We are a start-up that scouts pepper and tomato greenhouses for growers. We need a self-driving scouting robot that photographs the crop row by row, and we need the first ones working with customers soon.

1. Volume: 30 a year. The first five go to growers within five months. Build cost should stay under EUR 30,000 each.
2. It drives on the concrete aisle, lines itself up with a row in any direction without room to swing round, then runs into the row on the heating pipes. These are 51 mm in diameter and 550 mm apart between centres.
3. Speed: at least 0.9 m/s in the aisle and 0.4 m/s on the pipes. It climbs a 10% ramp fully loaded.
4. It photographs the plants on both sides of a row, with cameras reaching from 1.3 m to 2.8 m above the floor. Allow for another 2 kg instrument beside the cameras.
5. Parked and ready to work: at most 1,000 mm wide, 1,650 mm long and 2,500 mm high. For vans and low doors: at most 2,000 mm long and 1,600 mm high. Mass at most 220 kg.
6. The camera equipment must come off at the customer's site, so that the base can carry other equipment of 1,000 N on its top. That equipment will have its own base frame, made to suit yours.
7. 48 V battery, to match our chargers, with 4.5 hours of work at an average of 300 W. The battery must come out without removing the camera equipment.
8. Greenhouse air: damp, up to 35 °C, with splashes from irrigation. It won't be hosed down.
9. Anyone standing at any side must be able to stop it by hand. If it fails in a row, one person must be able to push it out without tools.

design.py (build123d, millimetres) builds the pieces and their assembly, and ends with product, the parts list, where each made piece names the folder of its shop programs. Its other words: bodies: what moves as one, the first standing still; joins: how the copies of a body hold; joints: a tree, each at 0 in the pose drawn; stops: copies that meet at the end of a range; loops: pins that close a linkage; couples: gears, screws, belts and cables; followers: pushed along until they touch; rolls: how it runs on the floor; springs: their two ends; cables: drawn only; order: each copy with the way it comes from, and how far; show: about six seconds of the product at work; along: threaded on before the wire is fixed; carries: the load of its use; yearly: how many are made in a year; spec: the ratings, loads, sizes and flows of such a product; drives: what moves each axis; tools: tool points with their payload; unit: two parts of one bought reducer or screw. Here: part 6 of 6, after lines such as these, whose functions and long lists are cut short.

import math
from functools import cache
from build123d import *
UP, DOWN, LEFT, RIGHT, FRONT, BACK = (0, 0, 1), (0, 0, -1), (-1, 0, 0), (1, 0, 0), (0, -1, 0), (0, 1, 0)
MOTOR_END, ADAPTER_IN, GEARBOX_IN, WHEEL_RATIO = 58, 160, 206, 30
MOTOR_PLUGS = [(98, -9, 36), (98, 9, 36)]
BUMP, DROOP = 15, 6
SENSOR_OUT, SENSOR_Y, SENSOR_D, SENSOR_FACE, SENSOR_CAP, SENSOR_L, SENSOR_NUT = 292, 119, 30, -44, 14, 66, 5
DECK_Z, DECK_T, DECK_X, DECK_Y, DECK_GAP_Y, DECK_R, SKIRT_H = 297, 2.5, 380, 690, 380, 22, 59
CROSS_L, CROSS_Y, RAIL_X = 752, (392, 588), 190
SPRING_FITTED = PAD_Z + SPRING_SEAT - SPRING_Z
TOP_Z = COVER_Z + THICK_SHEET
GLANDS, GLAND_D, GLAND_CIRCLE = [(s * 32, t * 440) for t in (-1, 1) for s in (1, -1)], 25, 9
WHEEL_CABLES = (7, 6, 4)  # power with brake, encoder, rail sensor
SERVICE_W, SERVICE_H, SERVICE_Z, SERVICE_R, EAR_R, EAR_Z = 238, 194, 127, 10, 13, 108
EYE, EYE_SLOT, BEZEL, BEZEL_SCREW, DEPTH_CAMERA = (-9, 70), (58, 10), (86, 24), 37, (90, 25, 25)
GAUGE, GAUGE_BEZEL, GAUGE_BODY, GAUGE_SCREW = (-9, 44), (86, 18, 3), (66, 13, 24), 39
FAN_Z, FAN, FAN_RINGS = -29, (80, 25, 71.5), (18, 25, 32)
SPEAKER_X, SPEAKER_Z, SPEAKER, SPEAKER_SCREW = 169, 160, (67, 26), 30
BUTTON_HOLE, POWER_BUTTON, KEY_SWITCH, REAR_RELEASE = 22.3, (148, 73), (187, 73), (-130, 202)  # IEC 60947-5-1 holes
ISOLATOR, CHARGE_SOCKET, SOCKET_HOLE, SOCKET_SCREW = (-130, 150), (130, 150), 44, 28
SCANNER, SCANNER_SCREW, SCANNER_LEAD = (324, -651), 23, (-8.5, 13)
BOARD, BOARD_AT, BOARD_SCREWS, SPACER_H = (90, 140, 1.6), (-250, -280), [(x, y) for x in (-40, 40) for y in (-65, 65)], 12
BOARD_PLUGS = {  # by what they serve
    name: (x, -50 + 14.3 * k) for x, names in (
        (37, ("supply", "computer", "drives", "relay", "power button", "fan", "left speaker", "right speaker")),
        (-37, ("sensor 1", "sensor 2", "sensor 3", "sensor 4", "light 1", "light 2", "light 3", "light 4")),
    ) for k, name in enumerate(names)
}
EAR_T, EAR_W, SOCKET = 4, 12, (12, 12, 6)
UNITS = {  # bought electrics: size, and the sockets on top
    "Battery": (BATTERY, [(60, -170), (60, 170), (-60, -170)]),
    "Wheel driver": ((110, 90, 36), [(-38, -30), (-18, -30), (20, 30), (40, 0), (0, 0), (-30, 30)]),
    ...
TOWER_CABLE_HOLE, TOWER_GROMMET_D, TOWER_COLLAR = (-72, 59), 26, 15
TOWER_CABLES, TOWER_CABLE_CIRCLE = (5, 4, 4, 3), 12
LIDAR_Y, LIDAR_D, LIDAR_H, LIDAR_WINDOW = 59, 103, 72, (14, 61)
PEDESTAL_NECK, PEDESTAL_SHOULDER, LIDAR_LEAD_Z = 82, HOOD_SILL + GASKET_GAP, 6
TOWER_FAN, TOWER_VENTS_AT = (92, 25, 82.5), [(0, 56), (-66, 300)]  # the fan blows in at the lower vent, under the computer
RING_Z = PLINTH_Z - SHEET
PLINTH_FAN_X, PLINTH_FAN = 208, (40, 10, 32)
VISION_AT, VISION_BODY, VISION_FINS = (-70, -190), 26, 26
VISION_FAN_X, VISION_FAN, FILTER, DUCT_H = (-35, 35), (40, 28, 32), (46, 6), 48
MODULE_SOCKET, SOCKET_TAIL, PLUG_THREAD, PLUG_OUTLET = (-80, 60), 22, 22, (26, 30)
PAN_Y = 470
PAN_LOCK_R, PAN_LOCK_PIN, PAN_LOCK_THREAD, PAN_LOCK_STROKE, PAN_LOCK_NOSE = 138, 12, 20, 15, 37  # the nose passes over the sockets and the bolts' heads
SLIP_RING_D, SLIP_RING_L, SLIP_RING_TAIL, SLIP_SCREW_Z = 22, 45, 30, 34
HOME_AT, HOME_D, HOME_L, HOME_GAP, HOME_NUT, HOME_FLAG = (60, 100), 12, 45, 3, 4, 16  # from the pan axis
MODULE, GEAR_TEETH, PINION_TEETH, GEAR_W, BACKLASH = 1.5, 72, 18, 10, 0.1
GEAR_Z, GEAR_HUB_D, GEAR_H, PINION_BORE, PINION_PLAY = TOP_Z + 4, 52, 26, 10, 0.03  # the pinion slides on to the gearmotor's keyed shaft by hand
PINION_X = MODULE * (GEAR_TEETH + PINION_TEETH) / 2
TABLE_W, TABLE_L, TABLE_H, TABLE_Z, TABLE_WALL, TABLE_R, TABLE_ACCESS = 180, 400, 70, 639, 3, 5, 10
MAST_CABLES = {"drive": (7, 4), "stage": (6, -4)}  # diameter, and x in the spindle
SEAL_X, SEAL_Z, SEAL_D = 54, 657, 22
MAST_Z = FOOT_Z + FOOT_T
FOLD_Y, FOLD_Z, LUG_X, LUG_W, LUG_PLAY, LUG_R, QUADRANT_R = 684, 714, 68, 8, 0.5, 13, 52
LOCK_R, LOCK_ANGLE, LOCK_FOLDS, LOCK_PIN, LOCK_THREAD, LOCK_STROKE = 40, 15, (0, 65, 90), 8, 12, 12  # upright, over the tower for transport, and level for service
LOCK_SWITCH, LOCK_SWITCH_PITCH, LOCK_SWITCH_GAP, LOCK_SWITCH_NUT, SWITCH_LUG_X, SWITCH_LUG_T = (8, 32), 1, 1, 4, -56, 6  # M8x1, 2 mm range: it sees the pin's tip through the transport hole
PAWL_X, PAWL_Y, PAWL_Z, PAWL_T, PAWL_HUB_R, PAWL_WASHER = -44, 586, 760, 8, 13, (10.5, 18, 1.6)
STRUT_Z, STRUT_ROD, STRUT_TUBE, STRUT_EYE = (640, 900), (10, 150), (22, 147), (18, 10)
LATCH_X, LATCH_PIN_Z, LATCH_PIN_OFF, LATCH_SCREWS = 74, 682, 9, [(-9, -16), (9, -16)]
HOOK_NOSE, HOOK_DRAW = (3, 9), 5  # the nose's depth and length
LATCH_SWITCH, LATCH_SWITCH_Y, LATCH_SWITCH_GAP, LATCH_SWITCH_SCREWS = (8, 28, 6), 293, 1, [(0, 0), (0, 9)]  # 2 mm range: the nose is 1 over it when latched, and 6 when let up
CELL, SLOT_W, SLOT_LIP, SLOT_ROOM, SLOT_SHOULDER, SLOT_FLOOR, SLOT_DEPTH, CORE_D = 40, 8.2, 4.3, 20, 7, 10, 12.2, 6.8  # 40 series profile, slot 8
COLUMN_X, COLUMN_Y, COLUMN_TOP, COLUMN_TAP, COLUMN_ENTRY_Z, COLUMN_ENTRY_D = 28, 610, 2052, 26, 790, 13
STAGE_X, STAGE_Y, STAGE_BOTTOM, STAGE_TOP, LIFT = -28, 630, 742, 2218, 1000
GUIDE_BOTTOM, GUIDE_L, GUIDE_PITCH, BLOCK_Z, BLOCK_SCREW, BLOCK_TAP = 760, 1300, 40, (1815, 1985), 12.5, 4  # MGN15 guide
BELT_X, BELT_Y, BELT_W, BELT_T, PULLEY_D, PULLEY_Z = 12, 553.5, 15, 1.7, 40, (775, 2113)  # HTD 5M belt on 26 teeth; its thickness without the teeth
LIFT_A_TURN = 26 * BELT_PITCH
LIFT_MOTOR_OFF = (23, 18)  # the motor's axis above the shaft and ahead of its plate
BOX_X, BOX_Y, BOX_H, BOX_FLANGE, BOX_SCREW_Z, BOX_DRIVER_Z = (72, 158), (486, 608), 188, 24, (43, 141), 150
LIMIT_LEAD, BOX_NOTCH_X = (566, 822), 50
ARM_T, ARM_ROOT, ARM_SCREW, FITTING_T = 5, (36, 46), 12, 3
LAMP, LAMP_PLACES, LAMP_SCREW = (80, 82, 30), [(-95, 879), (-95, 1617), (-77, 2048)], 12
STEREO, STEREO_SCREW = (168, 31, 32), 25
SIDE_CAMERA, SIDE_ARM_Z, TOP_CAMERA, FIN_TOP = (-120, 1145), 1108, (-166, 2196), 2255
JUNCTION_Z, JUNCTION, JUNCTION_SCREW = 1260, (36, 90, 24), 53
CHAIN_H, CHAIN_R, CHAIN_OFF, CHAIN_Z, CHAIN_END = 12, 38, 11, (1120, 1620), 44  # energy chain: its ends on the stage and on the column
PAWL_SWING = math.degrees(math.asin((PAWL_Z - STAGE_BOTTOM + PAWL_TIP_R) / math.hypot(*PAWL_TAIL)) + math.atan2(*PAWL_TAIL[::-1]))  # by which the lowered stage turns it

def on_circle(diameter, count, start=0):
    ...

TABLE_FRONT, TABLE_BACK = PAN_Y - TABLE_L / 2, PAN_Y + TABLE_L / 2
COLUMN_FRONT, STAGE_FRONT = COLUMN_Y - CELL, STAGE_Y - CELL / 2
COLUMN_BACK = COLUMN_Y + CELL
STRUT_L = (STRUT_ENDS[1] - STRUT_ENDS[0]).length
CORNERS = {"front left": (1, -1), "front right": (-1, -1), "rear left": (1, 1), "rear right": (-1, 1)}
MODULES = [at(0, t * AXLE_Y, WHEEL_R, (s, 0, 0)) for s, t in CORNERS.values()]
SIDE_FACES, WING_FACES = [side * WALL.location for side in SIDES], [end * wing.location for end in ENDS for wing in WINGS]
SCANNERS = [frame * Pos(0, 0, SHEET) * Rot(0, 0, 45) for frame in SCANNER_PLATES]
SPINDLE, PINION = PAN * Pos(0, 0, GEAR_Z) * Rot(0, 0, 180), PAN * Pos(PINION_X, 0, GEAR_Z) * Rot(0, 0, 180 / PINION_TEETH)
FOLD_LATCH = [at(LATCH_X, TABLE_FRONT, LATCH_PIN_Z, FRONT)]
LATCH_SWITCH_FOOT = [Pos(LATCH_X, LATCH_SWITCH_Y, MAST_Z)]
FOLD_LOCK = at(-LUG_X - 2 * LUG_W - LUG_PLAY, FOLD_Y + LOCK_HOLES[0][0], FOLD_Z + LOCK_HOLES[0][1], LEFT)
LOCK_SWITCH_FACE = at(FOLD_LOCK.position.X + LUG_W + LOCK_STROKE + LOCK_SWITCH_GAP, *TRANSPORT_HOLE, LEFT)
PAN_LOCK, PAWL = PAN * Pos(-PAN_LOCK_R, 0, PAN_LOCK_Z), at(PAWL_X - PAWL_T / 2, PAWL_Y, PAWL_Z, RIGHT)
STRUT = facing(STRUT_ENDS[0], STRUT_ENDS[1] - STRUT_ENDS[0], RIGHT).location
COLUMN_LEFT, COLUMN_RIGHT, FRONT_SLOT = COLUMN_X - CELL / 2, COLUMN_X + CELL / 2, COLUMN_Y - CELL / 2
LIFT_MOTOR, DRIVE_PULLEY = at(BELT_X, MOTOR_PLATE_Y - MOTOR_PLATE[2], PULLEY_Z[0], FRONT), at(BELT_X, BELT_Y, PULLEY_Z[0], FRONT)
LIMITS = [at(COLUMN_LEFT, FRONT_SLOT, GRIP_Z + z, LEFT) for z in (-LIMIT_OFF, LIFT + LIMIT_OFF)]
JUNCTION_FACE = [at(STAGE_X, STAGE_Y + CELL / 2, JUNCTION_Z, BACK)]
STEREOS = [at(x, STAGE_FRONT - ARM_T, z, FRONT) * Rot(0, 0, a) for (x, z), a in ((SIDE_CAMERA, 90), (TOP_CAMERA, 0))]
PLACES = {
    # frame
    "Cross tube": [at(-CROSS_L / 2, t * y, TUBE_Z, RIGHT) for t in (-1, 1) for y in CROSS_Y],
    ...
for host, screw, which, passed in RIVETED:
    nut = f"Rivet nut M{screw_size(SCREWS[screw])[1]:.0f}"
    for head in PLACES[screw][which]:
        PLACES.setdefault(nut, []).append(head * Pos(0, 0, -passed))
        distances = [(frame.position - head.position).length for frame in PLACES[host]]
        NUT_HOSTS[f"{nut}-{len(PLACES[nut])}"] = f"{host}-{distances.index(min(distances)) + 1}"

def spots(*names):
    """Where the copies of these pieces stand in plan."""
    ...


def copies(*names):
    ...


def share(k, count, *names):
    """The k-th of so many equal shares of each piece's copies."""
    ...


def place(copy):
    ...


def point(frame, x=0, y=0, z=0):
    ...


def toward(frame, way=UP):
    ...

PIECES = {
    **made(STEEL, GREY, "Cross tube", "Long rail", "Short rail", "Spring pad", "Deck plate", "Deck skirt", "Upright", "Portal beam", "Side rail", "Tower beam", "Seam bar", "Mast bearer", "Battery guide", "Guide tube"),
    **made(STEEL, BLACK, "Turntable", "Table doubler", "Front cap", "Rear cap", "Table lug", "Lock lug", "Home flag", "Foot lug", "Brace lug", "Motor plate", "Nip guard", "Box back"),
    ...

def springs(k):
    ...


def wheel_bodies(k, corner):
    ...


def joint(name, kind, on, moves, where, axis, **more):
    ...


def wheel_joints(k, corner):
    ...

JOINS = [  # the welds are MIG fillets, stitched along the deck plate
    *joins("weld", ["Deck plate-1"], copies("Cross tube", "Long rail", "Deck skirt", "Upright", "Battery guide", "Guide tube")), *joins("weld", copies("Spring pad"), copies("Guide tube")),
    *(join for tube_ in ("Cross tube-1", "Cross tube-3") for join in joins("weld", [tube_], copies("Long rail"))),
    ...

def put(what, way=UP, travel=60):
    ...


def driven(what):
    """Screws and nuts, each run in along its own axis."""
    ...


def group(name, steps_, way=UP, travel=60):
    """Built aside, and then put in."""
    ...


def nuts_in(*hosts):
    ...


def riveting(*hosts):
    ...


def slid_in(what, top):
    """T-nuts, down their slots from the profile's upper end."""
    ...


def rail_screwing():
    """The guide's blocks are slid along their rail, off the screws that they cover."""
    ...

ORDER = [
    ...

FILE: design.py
    *group("plinth", [
        copies("Plinth"), *riveting("Plinth-1"), put(["Vision computer-1"], DOWN, 60), *driven(copies("Plinth unit screw")[:4]),
        put(copies("Fan duct"), DOWN, 60), put(copies("Vision fan", "Plinth fan"), DOWN, 60), put(copies("Fan filter"), FRONT, 30), *driven(copies("Vision fan screw", "Plinth fan screw")),
        put(copies("Outlet hood"), UP, 30), *driven(copies("Outlet screw")),
        *(step for rib in copies("Plinth rib") for step in group(rib.lower(), [[rib], *riveting(rib)], DOWN, 60)), *driven(copies("Rib screw")),
        put(copies("Home sensor"), UP, 30), put(["Home nut-1"], UP, 30), put(["Home nut-2"], DOWN, 30),
        *group("pan drive", [copies("Pan base"), put(copies("Pillar"), DOWN, 15), put(copies("Lock socket"), UP, 15), put(copies("Pan bearing", "Pan bearing race"), UP, 10), *driven(copies("Ring screw")), put(copies("Pan spindle"), UP, 75),
                             put(copies("Slip ring", "Slip ring rotor"), DOWN, 50), *driven(copies("Slip ring set screw")), put(copies("Pan gear key"), LEFT, 10),
                             *group("pan motor", [copies("Pan motor", "Pan motor shaft"), put(copies("Pan pinion"), DOWN, 15)], DOWN, 20), *driven(copies("Pan motor screw")),
                             put(copies("Pan gear"), DOWN, 60), *driven(copies("Gear set screw"))], DOWN, 100), *driven(copies("Base screw")), put(copies("V-ring"), UP, 40)], UP, 40),
    put(copies("Plinth washer"), UP, 10), *driven(copies("Plinth bolt")), *(put(share(k, 2, "Toggle clamp", "Clamp handle"), UP, 70) for k in (0, 1)), *driven(copies("Clamp screw")), put(copies("Module plug"), UP, 60),
    *group("hatch", [copies("Plinth hatch"), put(["Hatch gasket-1", "Axis driver-1"], DOWN, 10), *driven(copies("Plinth unit screw")[4:])], UP, 30), *driven(copies("Hatch screw")),
    *group("turntable", [copies("Turntable"), put(copies("Table doubler"), BACK, 280), put(copies("Front cap"), FRONT, 10), put(copies("Rear cap"), BACK, 10), put(copies("Table lug", "Lock lug"), BACK, 10), put(copies("Home flag"), DOWN, 10),
                         put(copies("Pan lock lug"), LEFT, 10), put(copies("Pawl keeper"), UP, 75), put(copies("Pan lock", "Pan lock pin"), UP, 45),
                         put(copies("Cable seal", "Heel buffer") + ["Strut shoe-1"], BACK, 12), *driven(share(0, 2, "Shoe screw"))], UP, 20), *driven(copies("Turntable screw")),
    *group("mast", [
        copies("Foot plate"), put(copies("Foot lug"), UP, 30), put(copies("Brace lug", "Motor plate", "Box back", "Latch keeper", "Switch lug", "Pawl lug"), UP, 30), put(["Nip guard-1"], BACK, 10), *riveting("Box back-1"), put(["Small grommet-3"], LEFT, 8),
        put(copies("Lock switch"), RIGHT, 20), put(copies("Lock switch nut"), RIGHT, 25),
        put(["Axis driver-2"], RIGHT, 30), *driven(copies("Lift driver screw")), put(copies("Lift motor", "Lift motor shaft"), LEFT, 130), *driven(copies("Lift motor screw")), put(copies("Drive pulley"), BACK, 25),
        put(copies("Pawl washer"), LEFT, 10), put(copies("Fold pawl"), UP, 30), *driven(copies("Pawl pin")),
        *group("column", [copies("Column"), *slid_in(copies("Column nut", "Brace nut", "Shoe nut"), COLUMN_TOP), put(copies("Column cap"), UP, 15), put(copies("Thrust pad"), UP, 15), put(copies("Limit switch", "Lift stop"), LEFT, 10), *driven(copies("Limit switch screw", "Lift stop screw")),
                          put(copies("Column grommet"), RIGHT, 10), put(["Strut shoe-2", "Chain bracket-2"], BACK, 10), *driven(share(1, 2, "Shoe screw") + copies("Chain screw", "Slot screw")),
                          *group("head", [copies("Head plate"), put(["Nip guard-2"], FRONT, 10), put(copies("Tension tab"), BACK, 10)], FRONT, 40), *driven(copies("Head screw", "Tension screw")), put(copies("Tension nut"), UP, 15),
                          put(copies("Idler", "Idler sleeve"), FRONT, 10), *driven(copies("Idler screw")), put(copies("Idler nut"), BACK, 16)], BACK, 120), *driven(copies("Column screw")),
        # The endless belt is laid over both pulleys with the head plate lowered, which is then jacked up to tighten it
        {"put": copies("Lift belt"), "in_place": "threaded"}, {"put": copies("Brace"), "path": [[3, 0, 0], [0, 0, 20], [0, -120, 0]]}, put(copies("Latch switch"), UP, 10), *driven(copies("Latch switch screw", "Brace screw", "Clamp lever")),
        {"group": "stage", "steps": [
            {"put": copies("Stage")}, *slid_in(copies("Stage nut", "Guide nut"), STAGE_TOP), put(copies("Stage cap"), UP, 15), put(copies("Guide rail", "Guide block"), RIGHT, 10), *rail_screwing(),
            put(copies("Lamp arm", "Side camera arm", "Top camera arm", "Belt grip"), FRONT, 10), put(["Stage junction-1", "Chain bracket-1"], BACK, 10), *driven(copies("Arm screw")),
            *(put(share(k, 3, "Lamp", "Lamp lens"), FRONT, 10) for k in range(3)), put(copies("Stereo camera"), FRONT, 10), *driven(copies("Lamp screw"))]},
        {"put": ["@stage"], "path": [[-10, 0, 0], [0, 0, 40], [-70, 0, 0]]}, put(copies("Block plate"), RIGHT, 10), *driven(copies("Block screw")),
        {"put": copies("Grip plate"), "path": [[4, 0, 0], [0, -60, 0]]}, *driven(copies("Grip screw")),
        *group("keeper", [copies("Belt keeper"), put(copies("Belt guide"), BACK, 10), *driven(copies("Belt guide screw"))], FRONT, 70), *driven(copies("Keeper screw")), put(copies("Box cover"), RIGHT, 100), *driven(copies("Box screw"))], UP, 40),
    *driven(copies("Fold pin")), put(copies("Fold lock", "Fold lock pin"), LEFT, 20), put(copies("Gas spring", "Gas spring rod"), BACK, 40), *driven(copies("Strut pin")),
    {"put": copies("Fold latch", "Fold latch lever", "Fold latch hook"), "path": [[0, 0, HOOK_DRAW], [0, -25, 0]]}, *driven(copies("Latch screw")),
]

# ---------------------------------------------------------------- cables

BEND = 3.6  # bend radius, in diameters
LOOM_Z, LOW_LOOM_Z, LANE = 482, 446, 4  # the looms are tied under the portal beams
WHEEL_LOOP_OUT, WHEEL_LOOP_Z, FOLD_LOOP_Y, STAGE_LOOP = 168, 200, 775, 30
RED, BLUE = "#b02820 plastic", "#26408c plastic"


def cable(d, *runs, finish="black rubber"):
    """Each run is a body and its corners. The corners are rounded, and the cable hangs free from one body to the next."""
    bodies, corners = zip(*((body, Vector(*p)) for body, *points in runs for p in points))
    legs = [b - a for a, b in zip(corners, corners[1:])]
    ways = [leg.normalized() for leg in legs]
    cuts = [0, *(BEND * d * math.tan(math.radians(a.get_angle(b)) / 2) for a, b in zip(ways, ways[1:])), 0]
    through = []
    for k, (leg, way) in enumerate(zip(legs, ways)):
        if bodies[k] == bodies[k + 1]:
            fit = min(1, leg.length / (cuts[k] + cuts[k + 1] + 0.01))
            ends = corners[k] + way * cuts[k] * fit, corners[k + 1] - way * cuts[k + 1] * fit
            for end in ends[:1 + ((ends[1] - ends[0]).length > 1)]:
                row = [bodies[k], [round(v, 1) for v in end], [round(v, 3) + 0 for v in way]]
                through += [row] * (not through or math.dist(through[-1][1], row[1]) > 0.5)
    return {"d": d, "finish": finish, "through": through}


def terminal(frame, x=0, y=0, z=0, stub=0, way=1):
    """A cable's end on a piece, and its first corner, so far out along the piece's z."""
    return [point(frame, x, y, z + way * out) for out in (0, stub)[:1 + bool(stub)]]


def socket(copy, number, stub=0):
    (_, _, h), sockets = UNITS[copy.rpartition("-")[0]]
    return terminal(place(copy), *sockets[number], h + SOCKET[2], stub)


def plug(name):
    return terminal(place("Controller board-1"), *BOARD_PLUGS[name], BOARD[2])


def loom(one, other, z):
    """From one end to the height of a loom, along the body and across it, and to the other end."""
    (x0, y0, z0), (x1, y1, z1) = one[-1], other[-1]
    corner = [(x0, y1, z)] * (min(abs(x1 - x0), abs(y1 - y0)) > 50)
    return [*one, *[(x0, y0, z)] * (abs(z - z0) > 1), *corner, *[(x1, y1, z)] * (abs(z - z1) > 1), *other[::-1]]


def in_hole(x, y, k, count, circle):
    """The place of the k-th of so many cables that share a round hole."""
    u, v = on_circle(circle, count)[k]
    return x + u, y + v

def wheel_cables(k, corner):
    """Power with brake, encoder, and rail sensor: each hangs in a loop under its gland."""
    (s, t), driver, carrier = CORNERS[corner], f"Wheel driver-{(1, 2, 4, 3)[k]}", f"{corner} carrier"
    lanes = [in_hole(*GLANDS[k], n, 3, GLAND_CIRCLE) for n in range(3)]
    inward = lambda n, end, z: [(*lanes[n], WHEEL_LOOP_Z + 7 * n), *loom([(*lanes[n], DECK_Z)], end, z)[1:]]
    out = []
    for n, ((u, x, y), d) in enumerate(zip(MOTOR_PLUGS, WHEEL_CABLES)):
        start, turn = terminal(MODULES[k], x, y, u, WHEEL_LOOP_OUT - u - 12 * n)
        out.append(cable(d, (carrier, start, turn), ("frame", (*turn[:2], WHEEL_LOOP_Z + 7 * n), *inward(n, socket(driver, n), 385 + 8 * n))))
    start, turn = terminal(place(f"Rail sensor-{k + 1}"), z=SENSOR_L + 10, stub=50)
    frame = [(s * RAIL_X, turn[1], WHEEL_LOOP_Z + 14), *inward(2, plug(f"sensor {k + 1}"), LOOM_Z + LANE * k)]
    return out + [cable(WHEEL_CABLES[2], (carrier, start, turn), ("frame", *frame))]


def up_the_tower(end, k):
    """From a terminal in the tower down through the cover."""
    start, turn = end
    x, y = in_hole(*spots("Tower grommet")[0], k, len(TOWER_CABLES), TOWER_CABLE_CIRCLE)
    return [start, turn, (*turn[:2], TOP_Z + 100), (x, y, TOP_Z + 40), (x, y, LOOM_Z + 25)]


def under_the_socket(k):
    return [(*in_hole(*MODULE_SOCKET, k, 5, 14), TOP_Z - SOCKET_TAIL)]


def under_the_slip_ring(k):
    return [(*in_hole(0, PAN_Y, k, 4, 12), GEAR_Z - SLIP_RING_TAIL)]


def from_the_plug(k, stub):
    reach, z = PLUG_OUTLET
    y, z = in_hole(MODULE_SOCKET[1], TOP_Z + z, k, 5, 14)
    return [(MODULE_SOCKET[0] + reach + out, y, z) for out in (0, stub)]


def vision_port(x, way=1):
    """On its rear face, or its front."""
    return [VISION_AT[0] + x, VISION_AT[1] + way * UNITS["Vision computer"][0][1] / 2, RING_Z - VISION_BODY / 2]


def up_the_mast(name, mast):
    """From the slip ring up the hollow spindle, out of the turntable's end, and round the fold in a loop."""
    (d, x), top = MAST_CABLES[name], TABLE_Z + TABLE_H - 25
    table = [(x, PAN_Y, GEAR_Z + SLIP_RING_L), (x, PAN_Y, top), (SEAL_X + x, TABLE_BACK - 60, SEAL_Z), (SEAL_X + x, FOLD_LOOP_Y, SEAL_Z)]
    return cable(d, ("turntable", *table), ("mast", (mast[0][0], FOLD_LOOP_Y, mast[0][2]), *mast))


def into_the_box(k):
    """Where the k-th switch's lead lies in the box's grommet."""
    return in_hole(*LIMIT_LEAD, (1, 3, 2, 0)[k], 4, 4.6)


def foot_switch_lead(k, number, way):
    """Along the foot plate, and up between the column and the box."""
    (start, turn), (y, z), x = socket("Axis driver-2", number, 34 + 8 * (k - 2)), into_the_box(k), BOX_X[0] - 14
    return cable(3, ("mast", *way, (x, y, way[-1][2]), (x, y, z), (turn[0], y, z), turn, start))


def limit_lead(k):
    start, turn = socket("Axis driver-2", 2 + k, 18 + 8 * k)
    x, (y, z), switch = COLUMN_LEFT - 6.5 + 3.5 * k, into_the_box(k), LIMITS[k].position
    return cable(3, ("mast", start, turn, (turn[0], y, z), (x, y, z), (x, y, switch.Z), (x, switch.Y - 10, switch.Z)))


def stage_lead(k, x, z):
    """From the junction along the stage's outer slot, to the back of a lamp or camera."""
    side, rear, lane = STAGE_X - JUNCTION[0] / 2, STAGE_Y + CELL / 2 + JUNCTION[2] / 2, abs(k - 2) - (k < 2)
    slot, level = (STAGE_X - CELL / 2 + 4 + 4 * (lane // 2), STAGE_Y - 1.8 + 3.6 * (lane % 2)), JUNCTION_Z + 8 * (k - 2)
    start = [(side, rear, level), (side - 22, rear, level), (side - 22, slot[1], level), (*slot, level)]
    return cable(3, ("stage", *start, (*slot, z), (x, slot[1], z), (x, STAGE_FRONT - ARM_T, z)))


def contact(number, side=0, stub=16):
    return terminal(place(f"Contact block-{number}"), 8 * side, 0, 38, stub)


def back_of(copy, z, stub=22, **more):
    return terminal(place(copy), z=z, stub=stub, **more)


def scanner_lead(k):
    return [point(SCANNERS[k], 0, 22, SCANNER_LEAD[1]), point(WING_FACES[2 * k], *SCANNER_LEAD, -64)]


ISOLATOR_ENDS = [back_of("Isolator-1", -42, 26, x=x, way=-1) for x in (-10, 10)]
CHARGE_ENDS = [back_of("Charging socket-1", -42, 26, x=x, y=y, way=-1) for x, y in on_circle(24, 3, 90)]  # pilot, plus, minus
HIGH_LOOM = [  # diameter, from, to
    *((6, socket("Terminal block-1", way), socket(f"Wheel driver-{k + 1}", 2)) for k, way in enumerate((0, 4, 7, 3))),
    *((4, socket("Brake unit-1", way), socket(f"Wheel driver-{k + 1}", 5)) for k, way in enumerate((2, 1, 0, 3))),
    (3, socket("Terminal block-1", 9), back_of("Gauge-1", -GAUGE_BODY[2], 40, way=-1), 497), (6, socket("Terminal block-1", 8), socket("Brake chopper-1", 0)),
    (4, socket("Fuse block-1", 1), plug("supply")), (3, socket("Safety relay-1", 0), plug("relay")),
    (5, socket("Fuse block-2", 1), up_the_tower(socket("Computer-1", 2, 24), 0)), (4, socket("Fuse block-2", 2), socket("Network switch-1", 9)),
    (4, socket("Network switch-1", 0), up_the_tower(socket("Computer-1", 0, 24), 1)), (4, plug("computer"), up_the_tower(socket("Computer-1", 1, 24), 2)),
    (4, socket("Network switch-1", 5), back_of("Depth camera-1", DEPTH_CAMERA[2], 40), DECK_Z + SERVICE_Z + EYE[1]),
    (4, socket("Network switch-1", 3), back_of("Depth camera-2", DEPTH_CAMERA[2], 40), DECK_Z + SERVICE_Z + EYE[1]),
    (3, socket("Network switch-1", 6), scanner_lead(0)), (3, socket("Network switch-1", 2), scanner_lead(1)),
    *((3, plug(f"light {k + 1}"), back_of(f"Light module-{k + 1}", 10, 56)) for k in range(4)),
    (3, plug("fan"), back_of("Fan-1", FAN[1], 30)), (3, plug("left speaker"), back_of("Speaker-1", SPEAKER[1])), (3, plug("right speaker"), back_of("Speaker-2", SPEAKER[1])),
    (3, plug("power button"), contact(5, 1)), (3, socket("Battery-1", 2), contact(5, -1), 497),
    (5, socket("Fuse block-2", 3), under_the_socket(0)), (4, socket("Network switch-1", 7), under_the_socket(2)),
    (5, socket("Safety relay-1", 1), under_the_socket(4)), (4, socket("Wheel driver-3", 4), under_the_socket(3)), (4, under_the_socket(1), under_the_slip_ring(3)),
    (6, socket("Safety relay-1", 3), under_the_slip_ring(0)), (4, socket("Fuse block-1", 2), under_the_slip_ring(1)), (4, socket("Network switch-1", 8), under_the_slip_ring(2)),
    (3, socket("Brake unit-1", 4), up_the_tower(contact(7), 3)), (3, socket("Brake unit-1", 7), contact(8), DECK_Z + REAR_RELEASE[1]),
]
LOW_LOOM = [
    (6, socket("Main fuse-1", 0), socket("Battery-1", 0), 499, RED), (6, socket("Terminal block-1", 1), socket("Battery-1", 1), 499),
    (6, socket("Main fuse-1", 1), ISOLATOR_ENDS[0], DECK_Z + ISOLATOR[1], RED), (6, socket("Contactor-1", 0), ISOLATOR_ENDS[1], DECK_Z + ISOLATOR[1], RED),
    (6, socket("Contactor-1", 1), socket("Contactor-2", 0), 410, RED), (6, socket("Contactor-2", 1), socket("Terminal block-1", 5), 410, RED),
    (6, socket("Contactor-1", 2), socket("Terminal block-1", 12), 420, RED),
    (6, socket("Terminal block-1", 14), CHARGE_ENDS[1], CHARGE_ENDS[1][0][2], RED), (6, socket("Terminal block-1", 10), CHARGE_ENDS[2], CHARGE_ENDS[2][0][2]),
    (3, socket("Safety relay-1", 5), CHARGE_ENDS[0], CHARGE_ENDS[0][0][2]),
    (6, socket("Terminal block-1", 11), socket("Converter 24 V-1", 0)), (5, socket("Terminal block-1", 15), socket("Converter 12 V-1", 0)),
    (7, socket("Converter 24 V-1", 1), socket("Fuse block-1", 0), 434), (7, socket("Converter 12 V-1", 1), socket("Fuse block-2", 0), 424),
    (4, socket("Fuse block-1", 3), socket("Safety relay-1", 7), 428), (6, socket("Fuse block-1", 4), socket("Safety relay-1", 9), 436),
    (5, socket("Fuse block-1", 5), socket("Brake unit-1", 6)), (3, socket("Safety relay-1", 11), socket("Brake unit-1", 5)),
    (3, socket("Safety relay-1", 4), socket("Contactor-1", 3), 426, BLUE), (3, socket("Safety relay-1", 2), socket("Contactor-2", 3), 430, BLUE),
    (3, socket("Safety relay-1", 6), contact(1, 1)), (3, contact(1, -1), contact(2, 1)), (3, contact(2, -1), contact(3, 1), LOOM_Z), (3, contact(3, -1), contact(4, 1)),
    (3, socket("Safety relay-1", 8), contact(4, -1)), (3, socket("Safety relay-1", 10), contact(6)),
    (3, socket("Network switch-1", 4), socket("Inertial unit-1", 0), 350),
    (4, plug("drives"), socket("Wheel driver-2", 3), 362), (4, socket("Wheel driver-2", 4), socket("Wheel driver-1", 4), 362),
    (4, socket("Wheel driver-1", 3), socket("Wheel driver-4", 4), LOOM_Z), (4, socket("Wheel driver-4", 3), socket("Wheel driver-3", 3), 362),
]


def loomed(z, k, d, one, other, height=None, finish="black rubber"):
    return cable(d, ("frame", *loom(one, other, height or z + LANE * (k % 4))), finish=finish)


def tower_leads():
    """Router, lidar and fan hang on the computer."""
    (start, turn), (router,) = socket("Computer-1", 4, 20), socket("Router-1", 0)
    to_router = [start, turn, (router[0], turn[1], router[2]), router]
    (start, turn), lidar, x = socket("Computer-1", 3, 20), point(place("Lidar-1"), LIDAR_D / 2, 0, LIDAR_LEAD_Z), -TOWER_CABLE_HOLE[0]
    to_lidar = [start, turn, (*turn[:2], router[2] - 30), (x, lidar[1], router[2] + 30), (x, *lidar[1:]), lidar]
    (start, turn), fan = socket("Computer-1", 5, 20), point(place("Tower fan-1"), z=TOWER_FAN[1])
    to_fan = [start, turn, (fan[0], turn[1], fan[2]), fan]
    return [cable(d, ("frame", *way)) for d, way in ((4, to_router), (4, to_lidar), (3, to_fan))]


def plinth_leads():
    """From the module's plug to the vision computer and the pan driver, and on from these."""
    low, motor, sensor = TOP_Z + 10, point(place("Pan motor-1"), 0, -118, -16), point(place("Home sensor-1"), z=-HOME_L)
    driver = lambda number: [*socket("Axis driver-1", number), [*socket("Axis driver-1", number)[0][:2], low]]
    leads = []
    for k, d, x in ((2, 5, 50), (3, 4, 70)):
        port, start = vision_port(x), from_the_plug(k, 22 + x - 50)
        leads.append(cable(d, ("frame", *start, (port[0], port[1] + 50, port[2]), port)))
    for k, d, number in ((0, 5, 1), (1, 4, 2), (4, 4, 3)):
        end, start = driver(number), from_the_plug(k, 40)
        leads.append(cable(d, ("frame", *start, (end[0][0] - 45, end[0][1], low), *end[::-1])))
    leads.append(cable(5, ("frame", *driver(0), (PINION_X, motor[1] - 90, low), (PINION_X, motor[1] - 30, motor[2]), motor)))
    leads.append(cable(3, ("frame", *driver(4), (105, PAN_Y - 200, low), (105, sensor[1], low), (*sensor[:2], low), sensor)))
    for x, fan in zip(VISION_FAN_X, PLACES["Vision fan"]):
        port = vision_port(x, -1)
        leads.append(cable(3, ("frame", port, point(fan, y=port[2] - fan.position.Z, z=VISION_FAN[1]))))
    port, fan = vision_port(85), point(place("Plinth fan-1"), z=PLINTH_FAN[1])
    return leads + [cable(3, ("frame", port, (port[0], port[1] + 16, port[2]), (fan[0], port[1] + 16, fan[2]), fan))]


def mast_leads():
    """The stage's cable rises inside the column, comes down its back, and crosses to the stage in an energy chain."""
    (feed, turn), (power,), (encoder,) = socket("Axis driver-2", 1, 36), socket("Axis driver-2", 0), socket("Axis driver-2", 5)
    motor = [point(LIFT_MOTOR, x, LIFT_MOTOR_OFF[0] + 18, LIFT_MOTOR_OFF[1]) for x in (116, 128)]
    y, top, junction = COLUMN_BACK + CHAIN_OFF, COLUMN_TOP + STAGE_LOOP, point(JUNCTION_FACE[0], 0, -34, JUNCTION[2] + 7)
    (x0, x1), (z0, z1) = (-CHAIN_R, CHAIN_R), (z - CHAIN_END for z in CHAIN_Z)
    column = [(COLUMN_RIGHT + 21, COLUMN_Y, COLUMN_ENTRY_Z), (COLUMN_X - 4, COLUMN_Y, COLUMN_ENTRY_Z), (COLUMN_X, COLUMN_Y, COLUMN_ENTRY_Z + 150),
              (COLUMN_X, COLUMN_Y, top), (COLUMN_X, y, top), (COLUMN_X, y, z1 + 200), (x1, y, z1 + 100), (x1, y, z1 + 24)]
    chain = [["mast", [x1, y, z1], DOWN], ["mast", [x1, y, z0 - 20], DOWN], ["mast", [0, y, z0 - 20 - CHAIN_R], LEFT], ["mast", [x0, y, z0 - 20], UP], ["stage", [x0, y, z0], UP]]
    latch, lock, x = point(LATCH_SWITCH_FOOT[0], 0, LATCH_SWITCH[1] / 2, LATCH_SWITCH[2] / 2), terminal(LOCK_SWITCH_FACE, z=-LOCK_SWITCH[1], stub=24, way=-1), BOX_X[0] - 14
    return [
        up_the_mast("drive", [(*turn[:2], MAST_Z + 34), turn, feed]), up_the_mast("stage", column),
        {"d": CHAIN_H, "finish": "black plastic", "through": chain},
        cable(MAST_CABLES["stage"][0], ("stage", (x0, y, z0 + 24), (x0, y, z0 + 75), (*junction[:2], junction[2] - 25), junction)),
        *(cable(d, ("mast", end, (way[0], *end[1:]), (*way[:2], way[2] + 14), way)) for d, end, way in ((6, power, motor[0]), (4, encoder, motor[1]))),
        foot_switch_lead(2, 4, [latch, (latch[0], BOX_Y[0] - 60, latch[2]), (x, BOX_Y[0] - 20, latch[2])]),
        foot_switch_lead(3, 6, [*lock, (lock[1][0], COLUMN_BACK + 6, latch[2]), (x, COLUMN_BACK + 6, latch[2])]),
        limit_lead(0), limit_lead(1),
    ]


def stage_leads():
    lamps = [(x, z - 27) for x, z in LAMP_PLACES]
    ends = [lamps[0], (SIDE_CAMERA[0], SIDE_CAMERA[1] + 50), *lamps[1:], (TOP_CAMERA[0] - 50, TOP_CAMERA[1])]
    return [stage_lead(k, x, z) for k, (x, z) in enumerate(ends)]


CABLES = [
    *(one for k, corner in enumerate(CORNERS) for one in wheel_cables(k, corner)),
    *(loomed(LOOM_Z, k, *row) for k, row in enumerate(HIGH_LOOM)),
    *(loomed(LOW_LOOM_Z, k, *row) for k, row in enumerate(LOW_LOOM)),
    *tower_leads(), *plinth_leads(), *mast_leads(), *stage_leads(),
]

WHEEL_JOINTS = [f"{corner} wheel" for corner in CORNERS]
product = {
    "name": "Greenhouse scouting robot",
    "yearly": 30,
    "pieces": PIECES,
    "bodies": {
        "frame": ["Deck plate-1"],
        **{name: members for k, corner in enumerate(CORNERS) for name, members in wheel_bodies(k, corner).items()},
        "turntable": copies("Pan bearing race", "Pan spindle", "Pan gear", "Pan gear key", "Gear set screw", "Turntable", "Table doubler", "Front cap", "Rear cap", "Cable seal", "Table lug", "Turntable screw", "Fold latch", "Latch screw",
                            "Slip ring rotor", "Slip ring set screw", "Home flag", "Heel buffer", "Lock lug", "Fold lock", "Pan lock lug", "Pan lock", "Pawl keeper") + share(0, 2, "Strut shoe", "Shoe screw", "Strut pin"),
        "pan pinion": copies("Pan motor shaft", "Pan pinion"),
        "latch": copies("Fold latch lever"),
        "hook": copies("Fold latch hook"),
        "lock pin": copies("Fold lock pin"),
        "pan lock pin": copies("Pan lock pin"),
        "pawl": copies("Fold pawl"),
        "strut rod": copies("Gas spring rod"),
        "strut tube": copies("Gas spring"),
        "mast": ["Axis driver-2", "Small grommet-3", "Chain bracket-2"] + nuts_in("Box back-1") + share(1, 2, "Strut shoe", "Shoe screw", "Strut pin") + copies(
            "Foot plate", "Foot lug", "Fold pin", "Brace lug", "Motor plate", "Nip guard", "Box back", "Box cover", "Box screw", "Lift driver screw", "Lift motor", "Lift motor screw", "Lift belt", "Column", "Column screw",
            "Column cap", "Column nut", "Brace", "Brace screw", "Brace nut", "Clamp lever", "Head plate", "Head screw", "Idler sleeve", "Idler screw", "Idler nut", "Belt keeper", "Keeper screw",
            "Limit switch", "Limit switch screw", "Lift stop", "Lift stop screw", "Guide block", "Block plate", "Block screw", "Latch switch", "Latch switch screw", "Shoe nut", "Slot screw", "Column grommet", "Chain screw",
            "Tension tab", "Thrust pad", "Tension screw", "Tension nut", "Belt guide", "Belt guide screw", "Latch keeper", "Switch lug", "Lock switch", "Lock switch nut", "Pawl lug", "Pawl washer", "Pawl pin"),
        "lift pulley": copies("Lift motor shaft", "Drive pulley"),
        "idler": copies("Idler"),
        "stage": copies("Stage", "Stage cap", "Guide rail", "Guide nut", "Guide screw", "Stage nut", "Arm screw", "Belt grip", "Grip plate", "Grip screw", "Lamp arm", "Side camera arm", "Top camera arm",
                        "Lamp", "Lamp lens", "Stereo camera", "Lamp screw", "Stage junction") + ["Chain bracket-1"],
    },
    "joins": JOINS,
    "joints": [
        *(one for k, corner in enumerate(CORNERS) for one in wheel_joints(k, corner)),
        joint("pan", "hinge", "frame", "turntable", (0, PAN_Y, RING_Z), UP),  # endless, on its slip ring
        joint("pan pinion", "hinge", "frame", "pan pinion", point(PINION), UP),
        # Before the mast is folded, the pan lock's pin is let down into a socket, at 0 or 180 degrees: it takes the folded mast's side loads off the gears and the worm.
        joint("pan lock", "slide", "turntable", "pan lock pin", point(PAN_LOCK), DOWN, range=[0, PAN_LOCK_STROKE], holds_by=["Pan lock-1", "Pan lock pin-1"]),
        joint("latch", "hinge", "turntable", "latch", point(FOLD_LATCH[0], z=LATCH_PIN_OFF), RIGHT, range=[0, 70], after={"hook": HOOK_DRAW}, holds_by=["Fold latch hook-1", "Latch keeper-1"]),
        joint("hook", "slide", "latch", "hook", point(FOLD_LATCH[0], 0, 16, 7), UP, range=[0, HOOK_DRAW], holds_by=["Fold latch lever-1", "Fold latch hook-1"]),
        joint("fold lock", "slide", "turntable", "lock pin", point(FOLD_LOCK), LEFT, range=[0, LOCK_STROKE], holds_by=["Fold lock-1", "Fold lock pin-1"]),
        # The latch draws the mast down upright, and the lock pin backs it up. With the stage down the gas spring carries the mast's weight at every angle, and brakes it;
        # with the stage raised the pawl keeps the mast from being folded.
        # For transport the turntable is turned half round, and the mast is locked at 65 degrees, over the tower; for service it is locked level.
        joint("fold", "hinge", "turntable", "mast", (0, FOLD_Y, FOLD_Z), LEFT, range=[0, LOCK_FOLDS[-1]], after={"lift": 0, "hook": HOOK_DRAW, "latch": 70, "fold lock": LOCK_STROKE}, holds_by=["Fold lock pin-1", "Foot lug-2"]),
        joint("pawl", "hinge", "mast", "pawl", point(PAWL, z=PAWL_T / 2), RIGHT, range=[0, round(PAWL_SWING, 2)]),
        joint("strut swing", "hinge", "turntable", "strut rod", point(STRUT), LEFT),
        joint("strut", "slide", "strut rod", "strut tube", point(STRUT, z=STRUT_ROD[1]), toward(STRUT), range=[-70, 0]),
        joint("lift", "slide", "mast", "stage", (0, STAGE_Y, BLOCK_Z[0]), UP, range=[0, LIFT]),
        joint("lift pulley", "hinge", "mast", "lift pulley", point(DRIVE_PULLEY), BACK),
        joint("idler", "hinge", "mast", "idler", (BELT_X, BELT_Y, PULLEY_Z[1]), BACK),
    ],
    "stops": [
        *({"joint": f"{corner} springing", "at": value, "between": [f"{name}-{2 * k + 1}", f"Bushing-{4 * k + end}"]} for k, corner in enumerate(CORNERS) for name, value, end in (("Post washer", -DROOP, 2), ("Buffer", BUMP, 1))),
        {"joint": "fold", "at": 0, "between": ["Foot plate-1", "Front cap-1"]}, {"joint": "fold", "at": LOCK_FOLDS[-1], "between": ["Foot lug-1", "Heel buffer-1"]},
        {"joint": "lift", "at": 0, "between": ["Belt grip-1", "Lift stop-1"]}, {"joint": "lift", "at": LIFT, "between": ["Belt grip-1", "Lift stop-2"]},
        {"joint": "pawl", "at": round(PAWL_SWING, 2), "between": ["Fold pawl-1", "Foot plate-1"]},
    ],
    "followers": [{"joint": "pawl", "between": ["Fold pawl-1", "Stage-1"], "toward": 1}],
    "loops": [{"between": ["strut tube", "mast"], "at": point(STRUT, z=STRUT_L), "axis": list(LEFT)}],
    "couples": [
        *({"follows": f"{corner} rotor", "drive": f"{corner} wheel", "ratio": WHEEL_RATIO, "between": share(k, 4, "Motor rotor", "Gearbox output"), "unit": True} for k, corner in enumerate(CORNERS)),
        {"follows": "pan pinion", "drive": "pan", "ratio": -GEAR_TEETH / PINION_TEETH, "between": ["Pan pinion-1", "Pan gear-1"]},
        {"follows": "lift pulley", "drive": "lift", "ratio": round(360 / LIFT_A_TURN, 3), "between": ["Drive pulley-1", "Grip plate-1"], "belt": "Lift belt-1"},
        {"follows": "idler", "drive": "lift pulley", "between": ["Idler-1", "Drive pulley-1"], "belt": "Lift belt-1"},
    ],
    "springs": [{"copy": copy, "from": [f"{corner} carrier", point(place(copy))], "to": ["frame", point(place(copy), z=SPRING_FITTED)]} for k, corner in enumerate(CORNERS) for copy in springs(k)],
    "drives": [
        *({"joint": name, "by": share(k, 4, "Wheel motor", "Motor rotor"), "rated": 17, "peak": 45, "speed": 600, "brake": True} for k, name in enumerate(WHEEL_JOINTS)),
        {"joint": "pan", "by": ["Pan motor-1", "Pan motor shaft-1"], "rated": 15, "peak": 25, "speed": 30, "brake": True},
        {"joint": "lift", "by": ["Lift motor-1", "Lift motor shaft-1"], "rated": 230, "peak": 400, "speed": 100, "brake": True},
    ],
    "tools": [{"on": "Stereo camera-2", "at": point(STEREOS[1], z=STEREO[2]), "payload_kg": 2}],
    # It also moves sideways and turns on the spot, and between the rows it runs on its rail rollers
    "rolls": {"along": list(FRONT), "wheels": [[name, *share(k, 4, "Roller tread")] for k, name in enumerate(WHEEL_JOINTS)]},
    # Rails: 48 V battery, 50 A fuse, isolator, distribution block; no other lead takes power off the battery. The power button switches the battery's own output on and off,
    # and its second contact tells the controller board, so that the computers shut down first. Single 48 V cores are 6 mm2; every other lead has both poles in its sheath.
    # Unswitched branches: charging socket (32 A, two single cores; its pilot contact holds the safety relay off), converters (10 A and 7.5 A), gauge (1 A).
    # Drive bus: 48 V through two contactors, 63 A. Branches of 15 A and 1.5 mm2: each wheel driver (4.2 A, 12 A at peak), and the chopper, which takes the braking energy while the contactors are open.
    # 24 V converter, 10 A and 15 A at peak, on Fuse block-1: controller board (2 A fuse), stage (3 A), safety relay (1 A), brake unit (5 A), and through the relay's contacts
    # the pan and lift drivers (7.5 A; they draw 1.1 A and 3.1 A, 2 A and 5.5 A at peak, on 1 and 1.5 mm2).
    # 12 V converter, 15 A, on Fuse block-2: navigation computer with lidar, router and tower fan (4.8 A, fused 7.5), vision computer with its three fans (6 A, fused 7.5), network switch (1.5 A with its 5 V ports, fused 3).
    # Wheel motors: power and brake in a 7 mm cable and encoder in a 6 mm cable. Each brake's pair only passes through its driver, and comes from the brake unit with that driver's torque-off line.
    # Pan motor: power and encoder in a 5 mm cable; its driver reads the home sensor, and takes its zero from it at each start. Lift motor: 2 x 1.5 mm2 in a 6 mm cable and encoder in a 4 mm cable;
    # its driver reads both limit switches, the latch switch and the lock switch. While the latch switch sees the hook's nose down behind its keeper, all axes run. While the lock switch sees the fold lock's pin
    # in the transport hole, the wheels creep at 0.2 m/s, steered by the remote control, and lift and pan are off. With neither, all axes are off. A pan that is driven against its lock trips at its current limit.
    # CAN runs computer, board, wheel drivers, module plug, pan driver, module plug, slip ring, lift driver.
    # Stop buttons: two channels in series to the safety relay, which drops both contactors, the axis drivers and the brake unit; that takes the wheels' torque off and closes their brakes. The key switch resets it.
    # With the torque off, either release button, beside the front handle or on the rear wall, opens the brakes from the brake unit's own battery for as long as it is held, so that the robot can be pushed; let go, they close at once.
    # Air: the tower fan draws about 25 m3/h through its two vents, which keeps the tower within 8 K of the air outside in the sun. The body's fan blows through its filter and out at the rear vent.
    # Controller board: inputs for four rail sensors, power button and relay state; outputs for four lights, fan and speakers, each on its own plug.
    # Its plugs are keyed by kind: supply JST VH, CAN PH of 3 pins, speakers PH of 2, inputs XH of 3, switched outputs XH of 2.
    # Network switch: depth cameras, scanners, inertial unit, vision computer and stage. From the slip ring, a 7 mm cable takes 24 V and CAN to the lift driver,
    # and a 6 mm chain cable takes 24 V and Ethernet to the junction, which feeds lamps and cameras. The mast module comes off with the module plug and the slip ring's plugs pulled.
    # The cables' plugs and ties are left off
    "cables": CABLES,
    "order": ORDER,
    "show": [
        {"move": {"roll": 600}, "seconds": 1.5}, {"move": {"pan": 90}, "seconds": 1}, {"light": True, "move": {"lift": LIFT}, "seconds": 1.5},
        {"move": {"roll": 1000, "pan": -90}, "seconds": 1.5}, {"move": {"lift": 0, "pan": 0}, "seconds": 1.5},
    ],
    "carries": [{"on": ["Top cover-1"], "newtons": 1000}],
    "spec": {"grams": 170000, "volts": 48, "watts": 300, "run_hours": 4.5},
}
